Hello,

We run hosting halls and cluster racks, and we need a server sled: a complete two-processor computer that slides on edge into our existing 4U chassis. We expect to buy 30,000 a year. Price per sled matters a good deal. This is a mid-priced product, not a showpiece.

The chassis is fixed. A bay takes 42.5 x 171.6 mm, and 682.5 mm from the sled's front face to its rear. Bays stand at 45 mm pitch, so the next sled is 2.5 mm away; soft strips, and anything ahead of the front face, may use 2 mm of that. Handles may stand 50 mm out in front. The lower guide has two catch slots, 3 mm deep, 11.5 and 28 mm from the sled's floor, locking 4.5 mm behind its front face. Our 12 V, 60 A blind-mate connector floats on the chassis side, centred 118 mm from the sled's lower side and 10 mm from its floor. Our fans give each bay 27.5 l/s at up to 200 Pa, with inlet air up to 35 °C.

Each sled takes two 95 W LGA 2011 processors, whose cases must stay under 73 °C, sixteen DDR3 slots (eight filled at delivery) and two 2.5 inch drives. It also needs one low-profile x16 card of up to 25 W and an x8 socket for a later mezzanine card. At the front we need two USB, three RJ45, one serial and one video port.

One technician swaps a sled without tools while its neighbours run, after unplugging its front cables. The release should need no more than 20 N. The handle must stand a 150 N pull and 100 N sideways. Fully fitted, the sled may weigh 5 kg.

We press, fold, mould and assemble in house, and have regular suppliers for machining, castings, extrusions, springs, circuit boards, plating, painting, die-cut sheet and catalogue hardware.

Regards,
Platform purchasing

**Design reasoning**

**What the bay leaves me**

The bay fixes the outside, so the work is in sharing 42.5 mm of thickness and 27.5 l/s of air. The heat adds up to two processors at 95 W, sixteen modules at 4 W, a 25 W card, 16 W lost in the core regulators, 8 W in the chipset and 6 W in the drives. That is 309 W, and I allow 330 W for the smaller chips. At 12 V this is 27.5 A, and it warms the whole airflow by about 10 K.

I first try the processors side by side. Their loading frames are 89 mm wide, so two need 178 mm and the bay has 171.6. They must stand in line along the air. With a 92 mm sink on the centreline, about 40 mm is left on each side, which takes four memory slots at 9.5 mm pitch. Two banks of eight make the sixteen.

**Keeping the second processor out of the first one's exhaust**

In line, the rear sink would breathe spent air. With 4.5 l/s through the front fins, 95 W warms that air by about 18 K. So I set the fins off centre on their base: they cover 69 mm of its 92 mm and leave a lane open beside them. The rear sink is the same part turned half round. A moulded baffle with an S-shaped wall then crosses the duct between the sinks. It leads the cool lane into the rear fins and sends the front exhaust past them. Aprons between the two memory banks throttle the lanes beside the sinks, which would otherwise be the easy way through.

Each sink has a 3 mm copper base, which spreads the heat of a 42 x 38 mm lid, and aluminium fins 0.3 mm thick at 1.5 mm pitch, soldered on. Together the fins have about 0.18 m2 of surface. The socket wants 222 to 356 N on the chip. Four springs of 1.2 mm wire, pressed 3.8 mm, give about 66 N each, 264 N in all. Shoulder screws bottom on the posts, so the springs set the force and the fitter's wrist does not.

**Thickness, layer by layer**

The floor is 1 mm, the board lies from 3 to 5 mm, the processor lids end at 12.5 and the fins at 38. The baffle's roof starts at 38.7. With its 1.8 mm and a 2 mm foam pad I reach 42.5 exactly. The pad keeps the gap to the neighbour at 2.5 mm; without it, 4.5 mm would stay open over the roof.

The socket backplates are 2.4 mm thick. Over an uncut floor with its 0.5 mm insulating film they would lift the board by 0.9 mm, and the rear fins would hit the roof. So the backplates lie in windows in the floor. The windows are 6.5 mm longer than the plates need, because the board goes in behind its place and slides forward to push its ports through the panel.

I consider a full lid. Behind the front section it would add about 0.6 kg of 0.8 mm steel and a piece to remove at each service. The neighbour's floor already closes that side, so only the first 128 mm gets a cover. The price is that an empty bay beside the sled needs a blank, still to be agreed with the buyer.

The tray is 1 mm galvanised steel. Aluminium would save weight that I don't need to save, at a third of the stiffness. At 30,000 a year the tray, cover, drive carrier, rear frame and blanks come from progressive dies, with bend radii of one thickness and relief cuts at the corners. Threads in the 0.8 mm sheet are drawn collars: 1.8 mm of M3 thread, or 3.6 turns.

**The front corner**

A low-profile card is too tall to stand in this bay, so a riser turns the x16 slot through 90 degrees and the card lies flat. The cover carries the riser and the card's bracket, so all three come off together. The chipset sits under the card and gets a sink only 9.5 mm high. The x8 mezzanine socket stands behind a grilled blank above the network ports.

**Power at the rear**

The power board and its connector take the rear, with the drives side by side on a carrier above. Drive tops end at 28 mm, which leaves 14.5 mm for the exhaust. The connector's contacts are stepped by 1.5 mm: earth makes first, then 12 V, then signals, and a sense pin last. Fuses and a hot-swap switch must keep the surge off the neighbours; like the drives' 5 V supply, they belong on this board but aren't drawn here. Four 12 V contacts carry 6.9 A each to the system board and are rated at 12 A. The 18 mm gap between the boards lets the system board slide back and out.

**In and out without tools**

The handle is a flat loop of 1.5 mm S355, riveted to the floor. Fixed to the panel, it would pull on a 1 mm fold; on the floor, the pull runs straight into the tray. Its middle is 9 mm from the connector's line, so the sled hardly cocks. Sinking the web by 1 mm between raised rims roughly doubles the arms' stiffness for no extra metal. Sideways, 100 N acts 40.5 mm from the front rivets. On about 50 mm of net leg width this gives about 216 MPa, 61% of the yield stress. A plastic grip is moulded over the front bar.

For the release I weigh a pivoting lever with its pin and spring against a single strip of hard 301 stainless. The strip wins: catch, spring and arm are one pressing on two rivets. It is 8.5 x 0.9 mm and bends from its first rivet, 52 mm behind the thumb. Lifted to the stop on the panel it needs about 18 N, the hooks' stiffness included. The hooks stand 2.5 mm out, with a ramp behind and a square face in front.

**Order of assembly**

1. Clinch the standoffs; rivet on the handle with its grip, the latch and the rear frame.
2. Stick down the insulator and the four pads that bear the board when memory is pressed in.
3. Lower the populated board, slide it forward, fit the jack screws and press on the latch cap.
4. Fit the power board, screw both boards down and plug the supply cables. The system board's 4 mm holes let the ports find the panel.
5. Fit the sinks, the memory and the drives on their carrier.
6. Snap in the baffle, then fit the mezzanine blank and the cover with riser and card blank.

**Check against the brief**

- Bay: met. Rigid parts inside it keep to 42.5 x 171.6 x 682.5 mm. That is the limit itself, so all tolerances must run inward. The cover's soft gasket stands 1 mm proud, and the grip reaches 1 mm below the floor line ahead of the panel; 2 mm is allowed. The hooks use 2.5 of 3 mm, at the given places.
- Reach in front: met, 43 mm against 50.
- Mass: met by calculation, about 4.2 kg with all memory, which leaves 0.8 kg for the cards. Tray 1.1, other pressings 0.4, sinks 0.6, boards with copper 0.65, plastics 0.1, bought parts 1.35.
- Processors, sixteen slots, drives, ports, card and mezzanine socket: met in number and place. The system board's data lanes are still to be routed.
- Power connector: met, 27.5 A of 60 A, at the given place.
- Processor cases under 73 °C: to be tested, and the main risk. I estimate 64 to 68 °C in front and 61 to 63 °C behind. That depends on how the air divides: the front fins have no roof, and 7 mm stays open between them and the neighbour's floor. If only 6% of it took the front fins, that air alone would warm by about 50 K and the chip would near 90 °C. A flow test on the first sled must settle this, and whether 200 Pa drives the full 27.5 l/s through. On three quarters of the air the front processor may throttle in any case, so the baffle's roof must first be carried forward over its fins.
- Release under 20 N: not shown. I get 18 N at the stop, but a strip 0.04 mm too thick passes 20. The section through the rivet hole could see 1,300 MPa; hard 301 breaks at about 1,400 and can yield below 1,000. The strip must become thinner, and wider round the rivets, before its life is tested.
- Handle, 150 N and 100 N: the handle itself holds by calculation, with about 64 MPa in its front bar under the pull. The 1 mm floor round its rivets would see about 490 MPa sideways on the legs' width alone, past its yield. It needs a backing plate, or a sum that shows the load spreading, before it is tested.
- Swap without tools: met, with the front cables off. While the neighbours run: not shown until the hot-swap switch is designed and the flow test includes an empty bay alongside. The tab clears a 34 mm video hood by only 0.6 mm when locked, so that plug must come out first.
- Price: not costed; tools and parts must be quoted at 30,000 a year.

One nuisance remains. A sled stood on edge on a table rests on its hooks, which pushes the tab up by as much as 5 mm. That calls for a bench rest with a gap for the hooks, not designed yet.

design.py (build123d, millimetres) builds the pieces and their assembly, and ends with product, the parts list, where each made piece names the folder of its shop programs. Its other words: bodies: what moves as one, the first standing still; joins: how the copies of a body hold; joints: a tree, each at 0 in the pose drawn; stops: copies that meet at the end of a range; cables: drawn only; order: each copy with the way it comes from, and how far; show: about six seconds of the product at work; stands: false if it is held, hung or bolted down; mounted: what a wall, door or bench holds; part_of: the larger machine; limbs: a latch, tab or flap that bends as part of its piece; yearly: how many are made in a year; spec: the ratings, loads, sizes and flows of such a product; tools: tool points with their payload. Part 1 of 2:

FILE: design.py
"""Single-width, two-socket compute sled for a 4U chassis.

The pieces are drawn with the sled lying on its floor: X runs from the front panel to the rear,
Y across from the latch to the handle, Z up from the floor. on() stands them on edge.
"""
from math import radians, sin, tan

from build123d import *


# Envelope and sheet; every bend's inner radius is one thickness unless it is named
LENGTH, WIDTH, HEIGHT = 682.5, 171.6, 42.5
MID = WIDTH / 2
T, S = 1.0, 0.8  # the tray's sheet and that of the lighter pressings
RELIEF = 1.2
COLLAR_H, SINK_D, CLEAR_D = 1.0, 4.6, 3.2  # M3 collars, whose 3.6 turns bear more than the screw, and small-head countersinks

# Tray
WALL_H, CHEEK_L, CHEEK_H = 28, 26, 41.5
CORNER = 3  # the floor is cut back so far where two bends meet
PANEL_H, PANEL_FOOT, PANEL_STEP = 24.2, 2.7, 83
LEDGE_H, LEDGE_L, LEDGE_LIP = 18, 10, 20.5  # the lip laps the card's bracket
PANEL_VENT, PANEL_VENTS = (5.2, 2.5), (97, 20.2)
PANEL_NOTCH_Y = 151.6
TIE_SLOT, TIE_AT = (14, 1.2), (80, 16)
CHEEK_SLOT, CHEEK_SLOTS = (11, 1.5), [(10, 13), (10, 21)]
SPARE_SCREW = (152, 22.5)
LUG_X, LUG_Z, LUG_IN = (585, 635), (16, 21), 4.2  # lanced from both walls; the drive carrier seats on them

# Front ports: (Y, Z) of their middles
FLOAT = 0.5  # round the ports in the panel and the screws in the system board
USB_Y, USB_Z, USB_NOSE = 162.5, (9.5, 18.2), (13.6, 6)
LAN_Y, LAN_SIZE = (138.3, 116), (18.4, 12.4)
BMC_Y, BMC_Z, BMC_SIZE = 94, 2.8, (16.4, 11.3)
JACK_L, SHIELD_T = 21, 0.25
LAN_JACK, BMC_JACK = (LAN_SIZE, 4.1, -1), (BMC_SIZE, 7.5, 1)
SERIAL_Y, VIDEO_Y, DSUB_Z, JACK_SCREWS = 65.7, 31.3, 9.7, 25  # D-sub shell size E
SERIAL_SHELL, VIDEO_SHELL, DSUB_HOLE, JACK_HOLE_D = (17.8, 9.2), (16.4, 7.9), (15, 10.2), 3.6
LAMP_AT, LAMP_D = (151, 6.4), 3
BUTTON_AT, BUTTON_D, BUTTON_TRAVEL = (9.6, 8.8), 6.6, 0.3

# Handle and grip
HANDLE_T, HANDLE_OUT, HANDLE_Y, HANDLE_R = 1.5, 40, (84, 170), 24
HANDLE_EYE, HANDLE_EYE_AT = (59, 22), (-16, 127)
HANDLE_RIM, BEAD_DEPTH, BEAD_SLOPE = 2.5, 1, 30  # the web between the two rims is sunk
HANDLE_LEGS, LEG_L = [(85, 112), (132, 155)], 17  # clear of the ports' leads
LEG_HEEL = (7.5, 164)  # widens the upper leg's root as far as this X and Y
HANDLE_RIVETS = [(x, sum(leg) / 2) for leg in HANDLE_LEGS for x in (6.5, 13)]
GRIP_X, GRIP_W, GRIP_PAD_W, GRIP_Z = (-43, -25), 25, 28.5, (-1, 4.5)
GRIP_PARTING = T + (HANDLE_T - BEAD_DEPTH) / 2
GRIP_KEYS, GRIP_KEY_D = [(-33.3, HANDLE_EYE_AT[1] + y) for y in (-6, 6)], 3

# Latch: a leaf on the lower wall with two hooks through it. It is drawn locked, its cap clear of a video plug's 34 wide hood;
# stood on a table, the sled presses its hooks in and the cap rises 5
LATCH_T, LATCH_Z = 0.9, (15.5, 24)
LATCH_R = 4 * LATCH_T
LATCH_RIVETS, LATCH_END, LATCH_ROOT = (35, 43), 48, 30
LATCH_RUN_Y, LATCH_TIP_Y, LATCH_KNEE_X, LATCH_STEP_X = 3.3, 9.2, 18, (-2.5, -6.5)
HOOK_X, HOOK_OUT, HOOK_SLOT = (4.5, 15), 2.5, 3
HOOK_Z = (LATCH_Z[0] - LATCH_R - LATCH_T / 2, LATCH_Z[1] + LATCH_R + LATCH_T / 2)  # spread by the hard strip's bends
LATCH_LIFT = 7.5  # degrees, until the leaf meets the panel's ledge
LEDGE_Y = round(LATCH_RUN_Y + LATCH_T / 2 + LATCH_ROOT * sin(radians(LATCH_LIFT)), 1)
CAP_X, CAP_Z, CAP_T, CAP_WALL, CAP_GRIP = (-25, -9), (10.5, 26), 9, 2, 0.06
CAP_CORE = (7, 3.2)
TIP_X, TIP_Z = CAP_X[0] + 5, (CAP_Z[0] + CAP_WALL, CAP_Z[1] - CAP_WALL)
TOOTH, TOOTH_X = (2, 0.3), (TIP_X + 1, TIP_X + 5)

# Front cover, its vents and the two blanks
COVER_L, COVER_EDGE = 128, 170.2
VENT, VENT_PITCH, VENT_ROWS, VENT_SHORT_ROWS, VENT_X = 5, 6.05, 27, 16, (7.5, 13.5, 19.5)
LIP_Z, LIP_END, LIP_VENT_Y, LIP_VENT_Z, LIP_VENTS = 36.2, 83, 77.2, 38.4, 12
LIP_RETURN = (23.5, 80)  # closes the shield from the lip back to the card's bracket
FOOT_Z, FOOT_Y, FOOT_VENT = 25.8, 9.3, (2.8, 5.2)
BEAD, BEAD_AT, BEAD_H = (6.5, 139), (31, 91), 1
LABEL, LABEL_AT, LABEL_H = (19, 35), (51.5, 40.5), 0.5
GASKET, GASKET_AT = (6, 134, 2), (31, 92)
COVER_NOTCH = ((26, 44), (0, 15))
COVER_WINDOWS = [((50, 65), (10, 18)), ((71, 87), (14.5, 28.5)), ((94, 117), (8, 23.2))]
COVER_SCREWS, COVER_FLANGE_Z = [(20, 32.5), (120, 21)], (29.2, 17)  # (X, Z) in both walls; the front flange stays 0.7 off the latch's hook
COVER_PEGS, PEG_D, PEG_H = [(6, 105), (6, 158)], 2.5, 0.45
MEZZ_Y, MEZZ_VENTS, MEZZ_ROWS, MEZZ_SCREW = 87.6, (128.6, 32.2), 13, (8, 32.5)
MEZZ_FLANGE, MEZZ_SLOT_Y, MEZZ_SLOTS = (91, 166), 133, 9
BRACKET_L, BRACKET_W, TONGUE_W, BRACKET_FLANGE = 79.2, 18.42, 10.19, 11.43  # PCIe low-profile bracket
BRACKET_X, BRACKET_Y, BRACKET_Z, BRACKET_SCREW = 10.5, 85.8, 27.8, (5.3, 36.5)
BRACKET_VENT, BRACKET_PITCH, BRACKET_VENTS_Y = 4.4, (5.55, 5.4), 50.8

# Rear frame
EAR_W, EAR_Z, EAR_HOLE, EAR_HOLE_D, EAR_BOSS_D, EAR_BOSS_H = 18, 29, (13.6, 37.3), 4.5, 7, 0.5
FRAME_T, FRAME_EDGE, FRAME_LEG, FRAME_SILL, FRAME_BAR, FRAME_FLANGE = 1.2, 7, 4, 4.7, 38.8, 12
FRAME_SIDE_Z, FRAME_WINDOW = (15, EAR_Z), ((4.6, FRAME_EDGE), (19, 25))
POST_Y, POST_WINDOW = (38.5, 61.5), ((43.5, 56.5), (25.5, FRAME_BAR))
FRAME_PEG = (676, 135)
FRAME_RIVETS, FRAME_SIDE_RIVET = [(675, y) for y in (20, 72, 151)], (675, 22)

# System board and what stands on it: (X, Y) of their middles
BOARD_Z, BOARD_T, BOARD_X, BOARD_W = 3, 2, (2.2, 520), 167
TOP = BOARD_Z + BOARD_T
WASHER_T = 0.5  # keeps the screws' tips inside the floor and within the drives' 3 mm
BOARD_NOTCH = (50, 6)  # passes the latch
BOARD_SCREWS = ([(22, 22), (22, 76), (30, 150), (510, MID)]  # and at both ends of each memory bank and each socket
                + [(x, y) for xs, near in (((178, 340, 502), 14), ((196, 343, 490), 48)) for x in xs for y in (near, WIDTH - near)])
STANDOFF_D, BOARD_HOLE_D = 5.4, 3 + 2 * FLOAT
FILM_T, FILM_X = 0.5, 29
CPU_X, CPU_TOP = (268, 418), 12.5
SOCKET, SOCKET_H, SOCKET_WINDOW = (58.5, 51), 3, (21, 15)  # LGA 2011
SOCKET_SCREWS = [(x, y) for x in (-34.6, 34.6) for y in (-23, 23)]
FRAME_SCREWS = [(x + dx, MID + dy) for x in CPU_X for dx, dy in SOCKET_SCREWS]
POST_PITCH, POST_H, PLATE_T = 80, 4.5, 1.5  # square loading mechanism, M4 on 80 x 80
BACKPLATE, PORT_TRAVEL = (78, 66, 2.4), 6.5  # it lies in a window of the floor, longer by the ports' way into the panel
BOSS_D, BOSS_H = 5, BACKPLATE[2] + BOARD_T - 0.2  # the backplate's nuts, which stand in the board
SINK_SCREWS = [(x * POST_PITCH / 2, y * POST_PITCH / 2) for x in (-1, 1) for y in (-1, 1)]
BANK_X, SLOT_FIRST, SLOT_PITCH = (258, 422), 8.5, 9.5
SLOT_Y = [SLOT_FIRST + k * SLOT_PITCH for k in range(4)]
FULL_SLOTS, EMPTY_SLOTS = ([(x, y) for x in BANK_X for near in SLOT_Y[k::2] for y in (near, WIDTH - near)] for k in (0, 1))
DIMM, DIMM_SEAT, DIMM_NOTCH, DIMM_KEY = (133.35, 1.27, 30), 2.4, 17.3, -12  # DDR3, 240 contacts
SLOT_L, SLOT_W, CLIP_Z = 147, 6.4, (4, 20.5)
PAD, PAD_Y = (70, 34, BOARD_Z - T - FILM_T), sum(SLOT_Y) / 4  # bears the board where modules are pressed in
CHIPSET_AT, CHIPSET = (100, 70), (27, 27, 2.5)
REGULATOR_AT, REGULATOR = [(CPU_X[0] - 60, MID), (CPU_X[1] + 60, MID)], (12, 66, 3)
PCIE_KEY, PCIE_H, PCIE_SEAT, PCIE_W, PCIE_NOSE = (69, 13.5), 11.25, 3.4, 7.5, 14.5  # PCIe card edge, 1.0 pitch
X16_L, X8_L, MEZZ_KEY = 89, 56, (52, 160)
SATA_AT, SATA = [(508, 60), (508, 106)], (7, 17, 9)
HEADER_AT, HEADER, HEADER_PITCH = [(513, 156), (546, 156)], (10, 18, 10), 4.2
CONTROL_AT, CONTROL, CONTROL_PITCH = [(x, 138) for x, _ in HEADER_AT], (6, 9, 7), 2
PLUG_H, PLUG_GRIP = 7, 0.04

# Heat sinks; the rear one is the front one turned half round
BASE, BASE_T, SHOULDER_D = 92, 3, 5
FIN_T, FIN_PITCH, FIN_H, FIN_EDGE = 0.3, 1.5, 22.5, 45
LONG_FINS, SHORT_FINS = (90, 39), (66, 7)  # length, count
FIN_LOCKS, FIN_LOCK_W = (-30, 0, 30), 6
SPRING_D, SPRING_WIRE, SPRING_FITTED, SPRING_FREE = 8.6, 1.2, 8, 11.8
CLIP_GROOVE = 0.4  # above the screw's shoulder
SMALL_BASE_T, PIN_D = 2, 3
CHIP_SINK, CHIP_FINS, CHIP_PINS = (44, 52, 9.5), (12, 3, 1.2), 43  # 1 under the parts on a PCIe card's back
COMB, COMB_FINS, COMB_PINS = (12, 88, 11), (20, 3.6, 2.1), 81
PUSH_PINS = [(x, y + side * apart / 2, TOP + chip[2])
             for (x, y), apart, chip in [(CHIPSET_AT, CHIP_PINS, CHIPSET), *[(at, COMB_PINS, REGULATOR) for at in REGULATOR_AT]] for side in (-1, 1)]

# Riser
RISER_T, RISER_X, RISER_H, RISER_STEP = 1.57, (29, 145), 32, (118, 21)
RISER_Z, RISER_SLOT = TOP + PCIE_SEAT + 0.4, 12.7  # the fingers stay off the slot's floor
RISER_BACK = PCIE_KEY[1] - RISER_T / 2
RISER_SCREWS, RISER_SCREW_Z, RISER_TAB_W, RISER_TAB_Z = (35, 105.5), 35.7, 15, 32
RISER_WEB = (4.8, 18)  # (Y, Z) of the cover's web that backs the riser behind its slot
FINGERS_X, FINGERS_H, KEY_W = (-12.15, 72.15), 8.4, 1.9

# Air baffle and foam
FOAM_X, FOAM_T = (375, 452), 2  # flush with the cover
ROOF_X, ROOF_EDGE, ROOF_T = (366, 464), 5, 1.8
ROOF_Z = HEIGHT - FOAM_T - ROOF_T
GUIDE_PATH, GUIDE_R, GUIDE_T = [(290, 59.8), (338, 59.8), (352, WIDTH - 59.8), (455, WIDTH - 59.8)], 20, 2
SKIRT_X, SKIRT_Z = (CPU_X[0] + BASE / 2 + 0.5, CPU_X[1] - BASE / 2 - 0.5), TOP + 1  # between the sinks the walls reach down to the board
APRON_Y, ARM_Y = (ROOF_EDGE, 43), (ROOF_EDGE, 14)
BAR_MID, ROOF_MID = TOP + CLIP_Z[1] + 0.3 + ROOF_T / 2, ROOF_Z + ROOF_T / 2
REAR_APRON = [(330, BAR_MID), (347, BAR_MID), (352, ROOF_MID), (ROOF_X[0] + 2, ROOF_MID)]
FRONT_APRON = [(SKIRT_X[0], ROOF_MID), (328, ROOF_MID), (333, BAR_MID), (346, BAR_MID)]
SEAT_X, SEAT_W = (358, 461), 6.2
SEAT_FACE = [(3, ROOF_Z + ROOF_T), (0, WALL_H + 1)]
SNAP_X, SNAP_W, SNAP_Z, BARB = 410, 16, 23, 0.9
SNAP_FACE = [(ROOF_EDGE, ROOF_Z), (T + 0.3, WALL_H + 1), (T + 0.1, SNAP_Z)]

# Drives (2.5 inch, SFF-8201), their carrier and the power board under it
DRIVE, DRIVE_X, DRIVE_Z, DRIVE_Y = (100.45, 69.85, 9.5), 560.5, 18.5, (MID - 39.7, MID + 39.7)
DRIVE_HOLES = [(x, y) for x in (14, 90.6) for y in (-30.86, 30.86)]
DRIVE_SCREWS = [(DRIVE_X + dx, y + dy) for y in DRIVE_Y for dx, dy in DRIVE_HOLES]
DRIVE_LID_T, DRIVE_PORT_Y = 1.5, -4.8
CARRIER_X, CARRIER_SCREWS, RAIL_X, RAIL_H = (556, 664), [(572, 23.5), (648, 23.5)], (580, 645), 8
CARRIER_PLAY = 0.1
POWER_X, POWER_Y = (538, 668), (66, 166)  # leaves the system board its way out
POWER_SCREWS = [(545, 74), (560, 159)]
INLET_Y, INLET, INLET_EAR = 118, (26, 64, 10), (9, 81, 1.5)
INLET_SCREWS = [(POWER_X[1] - 6, INLET_Y + side * 36) for side in (-1, 1)]
BLADES, SIGNAL_PINS = (-6, 7.6), (14.5, 2.54)  # (Y of the middle, pitch) in the inlet
DRIVE_HEADER_AT, DRIVE_HEADER = (545, MID), (10, 6, 8)
STANDOFFS = BOARD_SCREWS + POWER_SCREWS + INLET_SCREWS

UP = (Align.CENTER, Align.CENTER, Align.MIN)
DOWN = (Align.CENTER, Align.CENTER, Align.MAX)
CUT = Mode.SUBTRACT


def in_walls(spots, depth=0):
    """Planes at (X, Z) in both side walls, so deep from outside, that look inward."""
    return [Plane((x, y, z), z_dir=(0, way, 0)) for x, z in spots for y, way in ((depth, 1), (WIDTH - depth, -1))]


# Forms in sheet, each as the plane that it stands on
LATCH_SEATS = [Plane((x, 0, sum(LATCH_Z) / 2), z_dir=(0, 1, 0)) for x in LATCH_RIVETS]
WALL_SEATS = in_walls(COVER_SCREWS + CARRIER_SCREWS) + in_walls([MEZZ_SCREW])[1:]
FRAME_SEATS = [Plane((x, y, 0)) for x, y in FRAME_RIVETS] + in_walls([FRAME_SIDE_RIVET])
HANDLE_SEATS = [Plane((x, y, 0)) for x, y in HANDLE_RIVETS]
TRAY_COUNTERSINKS = WALL_SEATS + LATCH_SEATS + FRAME_SEATS + HANDLE_SEATS + in_walls([SPARE_SCREW])
HANDLE_COUNTERSINKS = [Plane((x, y, T + HANDLE_T), z_dir=(0, 0, -1)) for x, y in HANDLE_RIVETS]
COVER_COLLARS = (in_walls(COVER_SCREWS, T + S) + [Plane((x, RISER_BACK - S, RISER_SCREW_Z), z_dir=(0, -1, 0)) for x in RISER_SCREWS]
                 + [Plane((BRACKET_SCREW[0], BRACKET_Y - S, BRACKET_SCREW[1]), z_dir=(0, -1, 0))])
MEZZ_COLLARS = in_walls([MEZZ_SCREW], T + S)[1:]
CARRIER_COLLARS = in_walls(CARRIER_SCREWS, T + CARRIER_PLAY + S)
EAR_BOSSES = [Plane((LENGTH - FRAME_T, y, EAR_HOLE[1]), z_dir=(-1, 0, 0)) for y in (EAR_HOLE[0], WIDTH - EAR_HOLE[0])]


def under_top(x, y, t=S):
    """The plane under the cover's plate or the rear frame's flange, looking down."""
    return Plane((x, y, HEIGHT - t), x_dir=(1, 0, 0), z_dir=(0, 0, -1))


# ---------------------------------------------------------------- features

def block(xs, ys, zs, mode=Mode.ADD):
    """A box between three pairs of limits."""
    with Locations((min(xs), min(ys), min(zs))):
        Box(*(abs(b - a) for a, b in (xs, ys, zs)), align=Align.MIN, mode=mode)


def prism(sketch, span, mode=Mode.ADD):
    """A sketch on a main plane, extruded between two coordinates of the third axis."""
    way = Vector(*map(abs, sketch.faces()[0].normal_at()))
    extrude(sketch.moved(Location(way * span[0])), span[1] - span[0], dir=way, mode=mode)


def band(plane, points, radius, width):
    """A sketch of even width along a middle line with round corners."""
    points = [Vector(point) for point in points]
    with BuildSketch(plane) as section:
        with BuildLine():
            last = points[0]
            for before, corner, after in zip(points, points[1:], points[2:]):
                back, ahead = (before - corner).normalized(), (after - corner).normalized()
                reach = radius / tan(radians(back.get_angle(ahead)) / 2)
                Line(last, corner + back * reach)
                last = corner + ahead * reach
                TangentArc(corner + back * reach, last, tangent=-back)
            Line(last, points[-1])
        trace(line_width=width)
    return section.sketch


def bent(plane, points, span, t=S, r=None):
    """Sheet that follows a middle line on the plane."""
    prism(band(plane, points, (r or t) + t / 2, t), span)


def around(middle, size):
    return middle - size / 2, middle + size / 2


def across(span):
    """The same span at the other wall."""
    return WIDTH - span[1], WIDTH - span[0]


def collars(planes):
    """Drawn collars, tapped M3."""
    with Locations(*planes):
        Cylinder((3 + S) / 2, COLLAR_H, align=UP)
        with Locations((0, 0, -S)):
            Cylinder(1.5, S + COLLAR_H, align=UP, mode=CUT)


def countersinks(planes, t):
    with Locations(*planes):
        Cone(SINK_D / 2, CLEAR_D / 2, (SINK_D - CLEAR_D) / 2, align=UP, mode=CUT)
        Cylinder(CLEAR_D / 2, t, align=UP, mode=CUT)


def emboss(plane, size, r, h, t=S):
    """A flat top of that size, raised h on walls of 45 degrees."""
    for drop, mode in ((0, Mode.ADD), (t, CUT)):
        with BuildSketch(plane.offset(-drop)) as foot:
            if size[0] == 2 * r:
                Circle(r + h)
            else:
                RectangleRounded(size[0] + 2 * h, size[1] + 2 * h, r + h)
        extrude(foot.sketch, h, taper=45, mode=mode)


def pegs(planes, t=S):
    """Half-sheared locating pegs."""
    with Locations(*planes):
        Cylinder(PEG_D / 2, PEG_H, align=UP)
        with Locations((0, 0, -t)):
            Cylinder(PEG_D / 2, PEG_H, align=UP, mode=CUT)


def holes(spots, d):
    with Locations(*spots):
        Hole(d / 2)


def turned(points):
    """A profile of (radius, z), revolved about Z."""
    with BuildSketch(Plane.XZ) as half:
        Polygon(*points, align=None)
    revolve(half.sketch, Axis.Z)


def cross_recess(z, size, depth):
    with Locations((0, 0, z)):
        for turn in (0, 90):
            Box(size, size / 4, depth, rotation=(0, 0, turn), align=DOWN, mode=CUT)


def d_shape(width, height):
    """A D-sub outline, its long side up."""
    Trapezoid(width + 0.8, height, 80, rotation=180)
    fillet(vertices(Select.LAST), height / 3.5)


def backplate_windows():
    with BuildSketch() as windows:
        with Locations(*[(x + PORT_TRAVEL / 2, MID) for x in CPU_X]):
            RectangleRounded(BACKPLATE[0] + PORT_TRAVEL + 2, BACKPLATE[1] + 2, 5)
    return windows.sketch

# ---------------------------------------------------------------- pressings

def make_tray():
    h, step = T / 2, PANEL_STEP - RELIEF
    with BuildPart() as tray:
        bent(Plane.YZ, [(h, CHEEK_H), (h, h), (WIDTH - h, h), (WIDTH - h, CHEEK_H)], (0, LENGTH), T)
        block((CHEEK_L, LENGTH), (0, WIDTH), (WALL_H, HEIGHT), CUT)
        block((0, CORNER), (0, WIDTH), (0, PANEL_FOOT), CUT)
        block((0, T + 0.2), (MID, WIDTH), (0, HEIGHT), CUT)
        # front panel, folded up from the floor; the handle's legs pass through gaps in the fold
        bent(Plane.XZ, [(CORNER, h), (h, h), (h, PANEL_FOOT)], (CORNER, WIDTH - CORNER), T)
        for low, high in (HANDLE_LEGS[0], (HANDLE_LEGS[1][0], LEG_HEEL[1])):
            block((0, CORNER), (low - 0.5, high + 0.5), (0, PANEL_FOOT), CUT)
        block((0, T), (T + 0.3, step), (PANEL_FOOT, LATCH_Z[0] - 0.5))
        block((0, T), (step, PANEL_STEP), (PANEL_FOOT, LEDGE_H - 2.5 * T))
        block((0, T), (PANEL_STEP, WIDTH), (PANEL_FOOT, PANEL_H))
        block((0, T), (PANEL_STEP, BRACKET_Y + S + FLOAT), (LEDGE_H, PANEL_H), CUT)  # passes the flange of a card's bracket
        bent(Plane.XZ, [(h, PANEL_FOOT), (h, LEDGE_H - h), (LEDGE_L - h, LEDGE_H - h), (LEDGE_L - h, LEDGE_LIP)], (LEDGE_Y, step), T)
        block((0, CORNER), around(BMC_Y, BMC_SIZE[0] + 2 * FLOAT), (0, BMC_Z + BMC_SIZE[1] + FLOAT), CUT)
        with BuildSketch(Plane.YZ):
            for size, spots in ((USB_NOSE, [(USB_Y, z) for z in USB_Z]), (LAN_SIZE, [(y, TOP + LAN_SIZE[1] / 2) for y in LAN_Y])):
                with Locations(*spots):
                    Rectangle(size[0] + 2 * FLOAT, size[1] + 2 * FLOAT)
            with Locations((SERIAL_Y, DSUB_Z), (VIDEO_Y, DSUB_Z)):  # each opening tapers into the holes of its jack screws
                half = [(JACK_SCREWS / 2, JACK_HOLE_D / 2), (DSUB_HOLE[0] / 2, DSUB_HOLE[1] / 2), (-DSUB_HOLE[0] / 2, DSUB_HOLE[1] / 2), (-JACK_SCREWS / 2, JACK_HOLE_D / 2)]
                Polygon(*half, *[(-y, -z) for y, z in half], align=None)
                SlotCenterToCenter(JACK_SCREWS, JACK_HOLE_D)
            with Locations(PANEL_VENTS), GridLocations(PANEL_VENT[0] + T, PANEL_VENT[1] + T, 2, 2):
                Rectangle(*PANEL_VENT)
            with Locations((PANEL_NOTCH_Y, PANEL_H)):
                Rectangle(2, 3)
            for at, d in ((LAMP_AT, LAMP_D - 0.2), (BUTTON_AT, BUTTON_D)):
                with Locations(at):
                    Circle(d / 2 + FLOAT)
        extrude(amount=T, mode=CUT)
        for z, way in zip(HOOK_Z, (1, -1)):  # each slot takes a hook with its bend
            block((HOOK_X[0] - 0.5, HOOK_X[1] + 0.5), (0, T), (z - way * LATCH_T, z + way * (HOOK_SLOT - LATCH_T)), CUT)
        with BuildSketch(Plane.XZ) as windows:
            with Locations(TIE_AT), GridLocations(0, 3, 1, 2):
                Rectangle(*TIE_SLOT)
            with Locations((SNAP_X, SNAP_Z - 1.8)):
                Rectangle(SNAP_W + 0.4, 4)
            with Locations(*[(x - 0.75, sum(LUG_Z) / 2) for x in LUG_X]):
                Rectangle(7.5, LUG_Z[1] - LUG_Z[0] + 2 * RELIEF)
        prism(windows.sketch, (0, WIDTH), CUT)
        for x in LUG_X:
            for wall, tip in ((h, LUG_IN), (WIDTH - h, WIDTH - LUG_IN)):
                bent(Plane.XY, [(x + 3, wall), (x, wall), (x, tip)], LUG_Z, T)
        for x, z in CHEEK_SLOTS:
            block(around(x, CHEEK_SLOT[0]), across((0, T)), around(z, CHEEK_SLOT[1]), CUT)
        prism(backplate_windows(), (0, T), CUT)
        countersinks(TRAY_COUNTERSINKS, T)
        holes(STANDOFFS, STANDOFF_D)
    return tray.part


def make_cover():
    h = S / 2
    top, fold, rear = HEIGHT - h, 2 * S + 1, COVER_L - 2 * S  # fold: a bend and its relief
    plate, inner = (HEIGHT - S, HEIGHT), T + h
    tab_y = RISER_BACK - h
    with BuildPart() as cover:
        block((fold, rear), (T + fold, WIDTH - T - fold), plate)
        block((0, CHEEK_L / 2), (LIP_END + RELIEF, WIDTH), plate)
        block((CHEEK_L + RELIEF, COVER_SCREWS[1][0] - 7 - RELIEF), (MID, COVER_EDGE), plate)
        # side flanges: the screwed ones lie inside the tray's walls, the middle one over the lower wall
        front_z, rear_z = COVER_FLANGE_Z
        split = COVER_WINDOWS[1][0][1]
        for span, y, z in (((fold, CHEEK_L), inner, front_z), ((COVER_NOTCH[0][1], split), h + 0.2, WALL_H + 0.5), ((split + RELIEF, rear), inner, rear_z),
                           ((CHEEK_L / 2 + RELIEF, CHEEK_L), WIDTH - inner, front_z), ((COVER_SCREWS[1][0] - 7, rear), WIDTH - inner, rear_z)):
            bent(Plane.YZ, [(MID, top), (y, top), (y, z)], span)
        bent(Plane.XZ, [(rear - 1, top), (COVER_L - h, top), (COVER_L - h, HEIGHT - 5)], (RISER_WEB[0], WIDTH - 30))
        block((COVER_L - S, COVER_L), (RISER_WEB[0], RISER_BACK), (RISER_WEB[1], HEIGHT - 5))
        # the front lip frames the card bay: a tab for the bracket's screw, and a foot with a slot for its tongue
        bent(Plane.XZ, [(fold, top), (h, top), (h, LIP_Z)], (T + fold, LIP_END))
        block((0, S), (LIP_RETURN[0] - RELIEF, LIP_RETURN[1] + RELIEF), (LIP_Z, LIP_Z + S), CUT)
        bent(Plane.XZ, [(h, LIP_VENT_Z), (h, LIP_Z - h), (LEDGE_L, LIP_Z - h)], LIP_RETURN)
        bent(Plane.XY, [(h, LIP_END - 1.5), (h, BRACKET_Y - h), (BRACKET_X - 1.3, BRACKET_Y - h)], around(BRACKET_SCREW[1], 6.4))
        block((0, S), (T + 0.5, FOOT_Y - fold + h), (FOOT_Z, HEIGHT - fold))
        bent(Plane.XY, [(h, T + 0.5), (h, FOOT_Y), (BRACKET_X + 3, FOOT_Y)], (FOOT_Z, LIP_Z - RELIEF))
        block((BRACKET_X - 3, BRACKET_X + 3), around(FOOT_Y, S), (BRACKET_Z - TONGUE_W / 2 - 2, FOOT_Z))
        block(around(BRACKET_X, S + 0.4), around(FOOT_Y, S), around(BRACKET_Z, TONGUE_W + 0.6), CUT)
        with BuildSketch(Plane.YZ):
            with Locations((5, FOOT_Z + 7.2)), GridLocations(0, FOOT_VENT[1] + 1.1, 1, 2):
                Rectangle(*FOOT_VENT)
            with Locations(*[(LIP_VENT_Y - k * VENT_PITCH, LIP_VENT_Z) for k in range(LIP_VENTS)]):
                Rectangle(VENT, VENT, align=(Align.CENTER, Align.MIN))
        extrude(amount=fold, mode=CUT)
        with BuildSketch(Plane.XY.offset(plate[0])):
            rows = [MID + (k - VENT_ROWS // 2) * VENT_PITCH for k in range(VENT_ROWS)]
            with Locations(*[(x, y) for x in VENT_X for y in rows[:VENT_SHORT_ROWS if x == VENT_X[0] else None]]):
                Rectangle(VENT, VENT)
        extrude(amount=S, mode=CUT)
        for xs, ys in [COVER_NOTCH, *COVER_WINDOWS]:
            block(xs, ys, plate, CUT)
        # two tabs, turned down out of the windows, carry the riser
        for x, root in zip(RISER_SCREWS, (COVER_NOTCH[1][1], COVER_WINDOWS[2][1][0])):
            bent(Plane.YZ, [(root, top), (tab_y, top), (tab_y, RISER_TAB_Z)], around(x, RISER_TAB_W))
        emboss(under_top(*BEAD_AT), BEAD, 2, BEAD_H)
        emboss(under_top(*LABEL_AT), LABEL, 3, LABEL_H)
        pegs([under_top(*at) for at in COVER_PEGS])
        collars(COVER_COLLARS)
    return cover.part


def make_mezzanine_blank():
    """It stands on the front panel's edge, which keeps it on the cover's pegs."""
    h, top, side = S / 2, HEIGHT - 1.5 * S, WIDTH - T - S / 2
    with BuildPart() as blank:
        block((0, S), (MEZZ_Y, side - 2.5 * S), (PANEL_H, top - 2.5 * S))
        bent(Plane.XZ, [(h, PANEL_H), (h, top), (VENT_X[1] - 4, top)], MEZZ_FLANGE)
        bent(Plane.XY, [(h, MEZZ_Y), (h, side), (CHEEK_L / 2, side)], (PANEL_H, top - 2.5 * S))
        with BuildSketch(Plane.YZ):
            with Locations(MEZZ_VENTS), GridLocations(VENT_PITCH, VENT + 1, MEZZ_ROWS, 2):
                Rectangle(VENT, VENT)
            with Locations((MEZZ_SLOT_Y, top)), GridLocations(VENT_PITCH, 0, MEZZ_SLOTS, 1):
                Rectangle(VENT - 0.5, 4.5 * S)
        extrude(amount=3 * S, mode=CUT)
        holes(COVER_PEGS, PEG_D + 0.3)
        collars(MEZZ_COLLARS)
    return blank.part


def make_card_blank():
    """A vented PCIe low-profile bracket."""
    tip, flange, front = BRACKET_Y - BRACKET_L, BRACKET_Y + S / 2, BRACKET_X + S / 2 - BRACKET_FLANGE
    with BuildPart() as blank:
        bent(Plane.XY, [(BRACKET_X, tip), (BRACKET_X, flange), (front, flange)], around(BRACKET_Z, BRACKET_W))
        block((front, BRACKET_X - 2), around(flange, S), (BRACKET_Z, BRACKET_SCREW[1] + 4))
        with BuildSketch(Plane.YZ) as cuts:
            with Locations((BRACKET_VENTS_Y, BRACKET_Z)), GridLocations(*BRACKET_PITCH, 12, 3):
                Rectangle(BRACKET_VENT, BRACKET_VENT)
            for way in (-1, 1):
                near, far = BRACKET_Z + way * TONGUE_W / 2, BRACKET_Z + way * BRACKET_W / 2
                Polygon(*[(tip, near), (tip + 4.5, near), (tip + 8.6, far), (tip, far)][::way], align=None)
        prism(cuts.sketch, around(BRACKET_X, S), CUT)
        with Locations(Plane((BRACKET_SCREW[0], flange, BRACKET_SCREW[1]), z_dir=(0, 1, 0))):
            Cylinder(1.8, S, mode=CUT)
    return blank.part


def make_rear_frame():
    t, ear, leg = FRAME_T, FRAME_EDGE + EAR_W, FRAME_EDGE + FRAME_LEG
    web, front, inner, bar = LENGTH - t / 2, LENGTH - FRAME_FLANGE, T + t / 2, ear - 4
    notch = (bar - 1.5 * t, HEIGHT - 2.5 * t)
    with BuildPart() as frame:
        with BuildSketch(Plane.YZ) as face:
            with BuildSketch(mode=Mode.PRIVATE) as half:
                Polygon((FRAME_EDGE, T + 2 * t), (MID, T + 2 * t), (MID, FRAME_SILL), (leg, FRAME_SILL), (leg, EAR_Z), (ear, EAR_Z),
                        (ear, FRAME_BAR - 2), (ear + 3, FRAME_BAR), (MID, FRAME_BAR), (MID, notch[1]), notch, (notch[0], HEIGHT - 0.2),
                        (FRAME_EDGE, HEIGHT - 0.2), (FRAME_EDGE, EAR_Z), align=None)
                for corner, r in (((ear, EAR_Z), 7.5), ((leg, EAR_Z), 5), ((FRAME_EDGE, HEIGHT - 0.2), 4)):
                    fillet(half.vertices().sort_by_distance(corner)[0], r)
            add([half.sketch, mirror(half.sketch, Plane.YZ.offset(MID), mode=Mode.PRIVATE)])
            with Locations((POST_Y[0], FRAME_SILL)):
                Rectangle(POST_Y[1] - POST_Y[0], FRAME_BAR - FRAME_SILL, align=Align.MIN)
            (y0, y1), (z0, z1) = POST_WINDOW
            with Locations((y0, z0)):
                RectangleRounded(y1 - y0, z1 - z0, 2.5, align=Align.MIN, mode=CUT)
        prism(face.sketch, around(web, t))
        bent(Plane.XZ, [(front, inner), (web, inner), (web, FRAME_SILL)], (FRAME_EDGE, WIDTH - FRAME_EDGE), t)
        bent(Plane.XZ, [(front, HEIGHT - t / 2), (web, HEIGHT - t / 2), (web, FRAME_BAR)], (bar, WIDTH - bar), t)
        for wall, root, window in ((inner, leg, FRAME_WINDOW[0]), (WIDTH - inner, WIDTH - leg, across(FRAME_WINDOW[0]))):
            bent(Plane.XY, [(front, wall), (web, wall), (web, root)], FRAME_SIDE_Z, t)
            block(around(web, t), window, FRAME_WINDOW[1], CUT)
        for plane in EAR_BOSSES:
            emboss(plane, (EAR_BOSS_D, EAR_BOSS_D), EAR_BOSS_D / 2, EAR_BOSS_H, t)
        with Locations(*EAR_BOSSES):
            Cylinder(EAR_HOLE_D / 2, 4 * t, mode=CUT)
        pegs([under_top(*FRAME_PEG, t)], t)
        with Locations(*FRAME_SEATS):
            Cylinder(CLEAR_D / 2, T + t, align=UP, mode=CUT)
    return frame.part


def make_drive_carrier():
    """A deck between the tray's walls, with two 2.5 inch bays between lanced rails."""
    deck, side = DRIVE_Z - S / 2, T + CARRIER_PLAY + S / 2
    with BuildPart() as carrier:
        bent(Plane.YZ, [(side, WALL_H), (side, deck), (WIDTH - side, deck), (WIDTH - side, WALL_H)], CARRIER_X)
        for y in DRIVE_Y:
            for way in (-1, 1):
                rail = y + way * (DRIVE[1] / 2 + 0.3 + S / 2)
                root = rail + way * 2.5 * S
                block((RAIL_X[0] - RELIEF, RAIL_X[1] + RELIEF), (root, rail - way * (RAIL_H + 4)), around(deck, S), CUT)
                bent(Plane.YZ, [(root, deck), (rail, deck), (rail, DRIVE_Z + RAIL_H)], RAIL_X)
        for x in LUG_X:
            for ys in ((0, LUG_IN + 0.6), across((0, LUG_IN + 0.6))):
                block((x - 0.7, x + 1.3), ys, (0, LUG_Z[1]), CUT)
        holes(DRIVE_SCREWS, 3.4)
        collars(CARRIER_COLLARS)
    return carrier.part


def handle_bead(under):
    """The sunk web round the handle's loop: the hollow in its upper face, or the swell of its underside."""
    loop = HANDLE_EYE_AT[1] - HANDLE_EYE[0] / 2 - HANDLE_Y[0]
    grow = under * HANDLE_T * tan(radians(BEAD_SLOPE / 2))
    (low, high), front, end = (HANDLE_Y[0] + loop / 2, HANDLE_Y[1] - loop / 2), loop / 2 - HANDLE_OUT, grow - 8
    with BuildPart() as bead:
        mouth = band(Plane.XY.offset(T if under else T + HANDLE_T), [(end, low), (front, low), (front, high), (end, high)], HANDLE_R - loop / 2, loop - 2 * (HANDLE_RIM - grow))
        extrude(mouth, BEAD_DEPTH, dir=(0, 0, -1), taper=90 - BEAD_SLOPE)
    return bead.part


def handle_blank():
    """The handle before its web is sunk."""
    with BuildPart() as blank:
        with BuildSketch(Plane.XY.offset(T)) as outline:
            with Locations((-HANDLE_OUT, HANDLE_Y[0])):
                Rectangle(HANDLE_OUT - 0.3, HANDLE_Y[1] - HANDLE_Y[0], align=Align.MIN)
            fillet(outline.vertices().group_by(Axis.X)[0], HANDLE_R)
            for end, (y0, y1) in [(LEG_L, leg) for leg in HANDLE_LEGS] + [(LEG_HEEL[0], (HANDLE_LEGS[1][0], LEG_HEEL[1]))]:
                with Locations((-4, y0)):
                    RectangleRounded(end + 4, y1 - y0, 2, align=Align.MIN)
            with Locations(HANDLE_EYE_AT):
                SlotOverall(*HANDLE_EYE, rotation=90, mode=CUT)
        extrude(amount=HANDLE_T)
        holes(HANDLE_RIVETS, CLEAR_D)
    return blank.part


def make_handle():
    with BuildPart() as handle:
        add([handle_blank(), handle_bead(True)])
        add(handle_bead(False), mode=CUT)
        holes(GRIP_KEYS, GRIP_KEY_D)
        countersinks(HANDLE_COUNTERSINKS, HANDLE_T)
    return handle.part


def make_latch():
    foot = T + LATCH_T / 2
    with BuildPart() as latch:
        bent(Plane.XY, [(LATCH_END, foot), (LATCH_ROOT, foot), (LATCH_KNEE_X, LATCH_RUN_Y), (LATCH_STEP_X[0], LATCH_RUN_Y),
                        (LATCH_STEP_X[1], LATCH_TIP_Y), (TIP_X, LATCH_TIP_Y)], LATCH_Z, LATCH_T, LATCH_R)
        block((TIP_X, CAP_X[1] - 0.5), around(LATCH_TIP_Y, LATCH_T), TIP_Z)
        with BuildSketch(Plane.XZ) as teeth:  # they bite into the cap
            for z, way in zip(TIP_Z, (-1, 1)):
                for x in TOOTH_X:
                    Polygon(*[(x, z), (x + TOOTH[0], z), (x + TOOTH[0], z + way * TOOTH[1])][::way], align=None)
        prism(teeth.sketch, around(LATCH_TIP_Y, LATCH_T))
        bent(Plane.YZ, [(-HOOK_OUT, HOOK_Z[0]), (LATCH_RUN_Y, HOOK_Z[0]), (LATCH_RUN_Y, HOOK_Z[1]), (-HOOK_OUT, HOOK_Z[1])], HOOK_X, LATCH_T, LATCH_R)
        with BuildSketch() as ramp:  # rides over the chassis lip; the square front locks behind it
            Polygon((HOOK_X[0] + 4, -HOOK_OUT), (HOOK_X[1], -HOOK_OUT), (HOOK_X[1], 0.3), align=None)
        prism(ramp.sketch, (0, HEIGHT), CUT)
        with Locations(*LATCH_SEATS):
            Cylinder(CLEAR_D / 2, T + LATCH_T, align=UP, mode=CUT)
    return latch.part


def make_sink_base():
    with BuildPart() as base:
        with BuildSketch():
            RectangleRounded(BASE, BASE, 4)
        extrude(amount=BASE_T)
        holes(SINK_SCREWS, SHOULDER_D + 0.4)
    return base.part


def make_fins(length, count):
    """A zipper stack along Z: one flange to solder to the base, three locks on top."""
    stack = (0, count * FIN_PITCH)
    with BuildPart() as fins:
        with Locations(*[(0, 0, k * FIN_PITCH) for k in range(count)]):
            Box(length, FIN_H, FIN_T, align=(Align.CENTER, Align.MIN, Align.MIN))
        block(around(0, length), (0, FIN_T), stack)
        for x in FIN_LOCKS:
            block(around(x, FIN_LOCK_W), (FIN_H - FIN_T, FIN_H), stack)
    return fins.part


def make_long_fins():
    return make_fins(*LONG_FINS)


def make_short_fins():
    return make_fins(*SHORT_FINS)

def make_sink_spring():
    """The room that the coil takes as fitted; it presses with 66 N, and LGA 2011 asks 222 to 356 N of the four."""
    with BuildPart() as spring:
        Cylinder(SPRING_D / 2, SPRING_FITTED, align=UP)
        Hole(SPRING_D / 2 - SPRING_WIRE)
    return spring.part


def chipset_profile():
    """The corners of the chipset sink's extrusion, (Y, Z)."""
    (_, width, height), (count, pitch, fin) = CHIP_SINK, CHIP_FINS
    teeth = [((count / 2 - 0.5 - k) * pitch + side * fin / 2, z) for k in range(count)
             for side, z in ((1, SMALL_BASE_T), (1, height), (-1, height), (-1, SMALL_BASE_T))]
    return [(-width / 2, 0), (width / 2, 0), (width / 2, SMALL_BASE_T), *teeth, (-width / 2, SMALL_BASE_T)]


def make_chipset_sink():
    with BuildPart() as sink:
        with BuildSketch(Plane.YZ):
            Polygon(*chipset_profile(), align=None)
        extrude(amount=CHIP_SINK[0] / 2, both=True)
        holes([(0, y) for y in around(0, CHIP_PINS)], PIN_D + 0.2)
    return sink.part


def make_regulator_sink():
    (length, width, height), (count, pitch, fin) = COMB, COMB_FINS
    with BuildPart() as sink:
        with BuildSketch():
            RectangleRounded(length, width, 2)
        extrude(amount=SMALL_BASE_T, taper=3)
        with BuildSketch(Plane.XY.offset(SMALL_BASE_T)):
            with GridLocations(0, pitch, 1, count):
                Rectangle(length - 1.5, fin)
        extrude(amount=height - SMALL_BASE_T, taper=3)  # drafted for the die
        fillet([edge for root in sink.faces().filter_by(Plane.XY).sort_by(Axis.Z)[1].inner_wires() for edge in root.edges()], 0.5)
        holes([(0, y) for y in around(0, COMB_PINS)], PIN_D + 0.2)
    return sink.part


# ---------------------------------------------------------------- mouldings and soft sheet

def grip_insert():
    """The handle as it lies in the grip's mould: the press trims its rim 0.1 full."""
    with BuildPart() as insert:
        add(make_handle())
        block((-HANDLE_OUT - 0.1, -HANDLE_OUT), around(HANDLE_EYE_AT[1], GRIP_PAD_W), (T, T + HANDLE_T))
    return insert.part


def make_grip():
    middle, y = GRIP_PARTING, HANDLE_EYE_AT[1]
    with BuildPart() as grip:
        with BuildSketch(Plane.XY.offset(middle)) as outline:
            with Locations((GRIP_X[0], y)):
                RectangleRounded(10, GRIP_W, 1, align=(Align.MIN, Align.CENTER))
            with Locations((GRIP_X[1], y)):
                RectangleRounded(15, GRIP_PAD_W, 1.5, align=(Align.MAX, Align.CENTER))
        for z in GRIP_Z:
            extrude(outline.sketch, z - middle, taper=2)
        with BuildSketch(Plane.XZ) as barrel:
            with Locations((sum(GRIP_X) / 2, sum(GRIP_Z) / 2)):
                RectangleRounded(GRIP_X[1] - GRIP_X[0] + 0.2, GRIP_Z[1] - GRIP_Z[0], 2.2)
        prism(barrel.sketch, HANDLE_Y, Mode.INTERSECT)
        add(grip_insert(), mode=CUT)
    return grip.part


def make_latch_cap():
    """About the middle of its nose, lying flat; it is pressed onto the leaf's tip."""
    length, half, side = CAP_X[1] - CAP_X[0], CAP_T / 2, (CAP_Z[1] - CAP_Z[0]) / 2
    with BuildPart() as cap:
        with BuildSketch(Plane.XZ):
            with BuildLine():
                FilletPolyline((0, 0), (0.2, half), (length - 6, half), (length - 0.1, half / 2), (length, 0), radius=1.5)
                mirror(about=Plane.XZ)
            make_face()
            with Locations(*[(3.5 + 2.2 * k, -half - 0.3) for k in range(4)]):  # thumb grooves
                Circle(0.7, mode=CUT)
        extrude(amount=side, both=True)
        with BuildSketch(Plane.YZ):
            with BuildLine():
                FilletPolyline((-side, 0), (0.2 - side, half), (side - 0.2, half), (side, 0), radius=3)
                mirror(about=Plane.XZ)
            make_face()
        extrude(amount=length, mode=Mode.INTERSECT)
        block((TIP_X - CAP_X[0], length), (CAP_WALL - side, side - CAP_WALL), around(0, LATCH_T - CAP_GRIP), CUT)
        with BuildSketch(Plane.YZ.offset(length)):
            RectangleRounded(*CAP_CORE, 1)
        extrude(amount=CAP_WALL - length, taper=1, mode=CUT)
    return cap.part


def make_baffle():
    """Leads the cool air that passes the front sink into the rear one. Beside each sink an apron and its cheek shut the memory lane
    down to the gaps between the clips. Four ribs seat it on the walls; pressing in its two legs frees it."""
    over_bases = CPU_TOP + BASE_T + 0.5
    hang = lambda sketch, z: extrude(sketch, ROOF_Z - z, dir=(0, 0, -1), taper=0.6)
    with BuildPart() as baffle:
        guide = band(Plane.XY.offset(ROOF_Z), GUIDE_PATH, GUIDE_R, GUIDE_T)
        hang(guide, SKIRT_Z)
        with BuildSketch(Plane.XZ) as bases:
            for edge, way in zip(SKIRT_X, (-1, 1)):
                Polygon(*[(edge - way, 0), (edge + way * BASE, 0), (edge + way * BASE, over_bases), (edge, over_bases)][::way], align=None)
        prism(bases.sketch, (0, WIDTH), CUT)
        extrude(guide, ROOF_T, dir=(0, 0, 1))
        block(ROOF_X, (ROOF_EDGE, WIDTH - ROOF_EDGE), (ROOF_Z, ROOF_Z + ROOF_T))
        for path, ys in ((REAR_APRON, APRON_Y), (FRONT_APRON, across(APRON_Y)), ([(FRONT_APRON[-1][0] - 4, BAR_MID), *REAR_APRON[1:]], across(ARM_Y))):
            bent(Plane.XZ, path, ys, ROOF_T, 1.5)
        cheek = (APRON_Y[1] - GUIDE_T, APRON_Y[1])
        for (x0, x1), ys in (((REAR_APRON[2][0] + 2, SKIRT_X[1]), cheek), ((SKIRT_X[0], FRONT_APRON[1][0] - 2), across(cheek))):
            with BuildSketch(Plane.XY.offset(ROOF_Z)) as wall:
                with Locations((x0, ys[0])):
                    Rectangle(x1 - x0, GUIDE_T, align=Align.MIN)
            hang(wall.sketch, SKIRT_Z)
        with BuildPart(mode=Mode.ADD):
            with BuildSketch(Plane.YZ) as leg:
                y, z = SNAP_FACE[-1]
                Polygon(*SNAP_FACE, (T - BARB, z), (T - BARB, z - 0.6), (y + 0.3, z - 3), (y + 1.2, z - 3), (SNAP_FACE[1][0] + 1.4, SNAP_FACE[1][1] - 0.3),
                        (ROOF_EDGE + 1.5, ROOF_Z), align=None)
            prism(leg.sketch, around(SNAP_X, SNAP_W + 1))
            with BuildSketch(Plane.XZ) as draft:
                with Locations((SNAP_X, ROOF_Z)):
                    Trapezoid(SNAP_W + 0.6, ROOF_Z - z + 3, 88.5, rotation=180, align=(Align.CENTER, Align.MIN))
            prism(draft.sketch, (0, MID), Mode.INTERSECT)
            for outer, bottom in ((0, WALL_H), (T, WALL_H - 4)):
                with BuildSketch(Plane.XY.offset(ROOF_Z)) as ribs:
                    with Locations(*[(x, outer) for x in SEAT_X]):
                        Rectangle(ROOF_T, SEAT_W - outer, align=(Align.CENTER, Align.MIN))
                hang(ribs.sketch, bottom)
                extrude(ribs.sketch, ROOF_T, dir=(0, 0, 1))
            with BuildSketch(Plane.YZ) as slope:
                Polygon((0, ROOF_Z + ROOF_T), *SEAT_FACE[::-1], align=None)
            for x in SEAT_X:
                prism(slope.sketch, around(x, ROOF_T), CUT)
            mirror(about=Plane.XZ.offset(-MID))
    return baffle.part


def make_foam():
    with BuildPart() as foam:
        with BuildSketch():
            RectangleRounded(FOAM_X[1] - FOAM_X[0], WIDTH - 2 * ROOF_EDGE, 1)
        extrude(amount=FOAM_T)
    return foam.part


def make_gasket():
    with BuildPart() as gasket:
        with BuildSketch():
            RectangleRounded(*GASKET[:2], 1.5)
        extrude(amount=GASKET[2])
    return gasket.part


def make_insulator():
    with BuildPart() as film:
        with BuildSketch():
            with Locations((FILM_X, MID)):
                RectangleRounded(POWER_X[1] + 2 - FILM_X, WIDTH - 2 * (LUG_IN + 0.3), 2, align=(Align.MIN, Align.CENTER))
            with Locations(*STANDOFFS):
                RectangleRounded(7, 7, 2, mode=CUT)
            add(backplate_windows(), mode=CUT)
        extrude(amount=FILM_T)
    return film.part


def make_board_pad():
    with BuildPart() as pad:
        with BuildSketch():
            RectangleRounded(*PAD[:2], 2)
        extrude(amount=PAD[2])
    return pad.part


# ---------------------------------------------------------------- bare boards

def system_board_holes():
    """(X, Y, diameter) of the holes for screws and push pins."""
    return [(x, y, BOARD_HOLE_D) for x, y in BOARD_SCREWS] + [(x, y, BOSS_D + 0.3) for x, y in FRAME_SCREWS] + [(x, y, PIN_D + 0.2) for x, y, _ in PUSH_PINS]


def system_board_outline():
    (front, rear), (low, high), (jack0, jack1) = BOARD_X, around(MID, BOARD_W), around(BMC_Y, BMC_SIZE[0] + 0.6)
    return [(front, BOARD_NOTCH[1]), BOARD_NOTCH, (BOARD_NOTCH[0], low), (rear, low), (rear, high), (front, high),
            (front, jack1), (JACK_L - 4, jack1), (JACK_L - 4, jack0), (front, jack0)]


def power_board_outline():
    return [(POWER_X[i], POWER_Y[j]) for i, j in ((0, 0), (1, 0), (1, 1), (0, 1))]


def riser_outline():
    """The fingers' edge lies on y = 0, the key at x = 0."""
    front, rear, step = (x - PCIE_KEY[0] for x in (*RISER_X, RISER_STEP[0]))
    first, last, key = *FINGERS_X, KEY_W / 2
    return [(first, 0), (first, -FINGERS_H), (front, -FINGERS_H), (front, -RISER_H), (step, -RISER_H), (step, -RISER_STEP[1]), (rear, -RISER_STEP[1]),
            (rear, -FINGERS_H), (last, -FINGERS_H), (last, 0), (key, 0), (key, -FINGERS_H), (-key, -FINGERS_H), (-key, 0)]


RISER_HOLES = [(x - PCIE_KEY[0], RISER_Z - RISER_SCREW_Z, 3.2) for x in RISER_SCREWS]
POWER_HOLES = [(x, y, BOARD_HOLE_D) for x, y in POWER_SCREWS] + [(x, y, CLEAR_D) for x, y in INLET_SCREWS]
BOARD_CORNER_R = 0.8


def bare_board(outline, drills, t):
    with BuildPart() as board:
        with BuildSketch() as shape:
            Polygon(*outline, align=None)
            fillet(shape.vertices(), BOARD_CORNER_R)
            for x, y, d in drills:
                with Locations((x, y)):
                    Circle(d / 2, mode=CUT)
        extrude(amount=t, dir=(0, 0, 1))
    return board.part


def make_system_board():
    return bare_board(system_board_outline(), system_board_holes(), BOARD_T)


def make_power_board():
    return bare_board(power_board_outline(), POWER_HOLES, BOARD_T)


def make_riser():
    return bare_board(riser_outline(), RISER_HOLES, RISER_T)


# ---------------------------------------------------------------- bought parts

def make_plain(size):
    """A chip or a small housing, standing on z = 0."""
    with BuildPart() as part:
        Box(*size, align=UP)
    return part.part


def make_usb_shell():
    """Two USB-A receptacles, 12.5 x 5.1, one over the other."""
    with BuildPart() as shell:
        block((T, 18), around(0, 14.2), (0, USB_Z[1] - TOP + 3.5))
        for z in (z - TOP for z in USB_Z):
            block((0, T), around(0, USB_NOSE[0]), around(z, USB_NOSE[1]))
            block((0, T + 1), around(0, 12.5), around(z, 5.1), CUT)
        block((T + 1, 17.5), around(0, 13.2), (1, USB_Z[1] - TOP + 3), CUT)
    return shell.part


def make_usb_insert():
    with BuildPart() as insert:
        block((T + 1, 17.5), around(0, 13.2), (1, USB_Z[1] - TOP + 3))
        for z in (z - TOP for z in USB_Z):
            block((0, 9), around(0, 12.5), around(z, 5.1), CUT)
            block((0.8, 9), around(0, 11.1), (z + 0.1, z + 1.95))
    return insert.part


def rj45(size, edge, way, shield):
    """An RJ45 jack's housing or shield: an opening of 11.9 x 6.8, with latch slots of 6.3 and 4.06 from its 'edge' toward 'way'."""
    inside = (SHIELD_T, JACK_L - 6), around(0, size[0] - 2 * SHIELD_T), (SHIELD_T, size[1] - SHIELD_T)
    with BuildPart() as jack:
        if shield:
            block((0, JACK_L), around(0, size[0]), (0, size[1]))
            block(*inside, CUT)
            block((0, SHIELD_T), around(0, 6.3), (edge, edge + way * 3.6), CUT)
            with Locations(*[(0, y, edge + way * 1.9) for y in around(0, 11.4)]):  # link lamps
                Box(2 * SHIELD_T, 3, 1.5, mode=CUT)
        else:
            block(*inside)
            block((0, 2.4), around(0, 4.06), (edge, edge + way * 3), CUT)
            block((2.4, 11), around(0, 6.3), (edge - way * 6.8, edge + way * 3), CUT)
            block((0, 2.4), around(0, 6.3), (edge, edge + way * 1.5), CUT)
        block((0, 8.7), around(0, 11.9), (edge, edge - way * 6.8), CUT)
        if way > 0:  # mid-mount: its tail lies on the board
            block((JACK_L - 4.5, JACK_L), around(0, size[0]), (0, TOP - BMC_Z), CUT)
    return jack.part


def dsub_shell(width, height, floor=0):
    """A low-profile right-angle D-sub, size E, about its mating axis; the flange hangs over the board's edge and bears on the panel at x = 0."""
    with BuildPart() as shell:
        block((0, 1), around(0, 30.8), around(0, 12.4))
        block((1, 12.5), around(0, 30.8), (TOP - DSUB_Z, 5.8))
        for size, start, mode in ((0, 0, Mode.ADD), (0.8, floor, CUT)):
            with BuildSketch(Plane.YZ.offset(start)):
                d_shape(width - size, height - size)
            extrude(amount=-6 - start, mode=mode)
        with Locations(*[Plane((0, y, 0), z_dir=(1, 0, 0)) for y in around(0, JACK_SCREWS)]):
            Cylinder(2.84 / 2, 5.5, align=UP, mode=CUT)
    return shell.part


def make_serial_shell():
    return dsub_shell(*SERIAL_SHELL, floor=1)


def make_video_shell():
    return dsub_shell(*VIDEO_SHELL)


def make_serial_insert():
    """The floor and pins of the DE-9 plug's cavity, 16.92 x 8.36 and 6 deep."""
    with BuildPart() as insert:
        with BuildSketch(Plane.YZ):
            d_shape(SERIAL_SHELL[0] - 0.8, SERIAL_SHELL[1] - 0.8)
        extrude(amount=1)
        with BuildSketch(Plane.YZ):
            for count, z in ((5, 1.42), (4, -1.42)):
                with Locations((0, z)), GridLocations(2.77, 0, count, 1):
                    Circle(0.5)
        extrude(amount=-5.5)
    return insert.part


def make_video_insert():
    with BuildPart() as insert:
        with BuildSketch(Plane.YZ):
            d_shape(15.6, 7.1)
        extrude(amount=-6.2)
        with BuildSketch(Plane.YZ.offset(-6.2)):
            with Locations((0.57, 1.98), (-0.57, 0), (0.57, -1.98)), GridLocations(2.29, 0, 5, 1):
                Circle(0.65)
        extrude(amount=5, mode=CUT)
    return insert.part


def make_jack_screw():
    with BuildPart() as screw:
        with BuildSketch():
            RegularPolygon(4.75 / 2, 6, major_radius=False)
        extrude(amount=4.8)
        Cylinder(2.84 / 2, 5, align=DOWN)
        with Locations((0, 0, 4.8)):
            Hole(1.2, 3.8)
    return screw.part
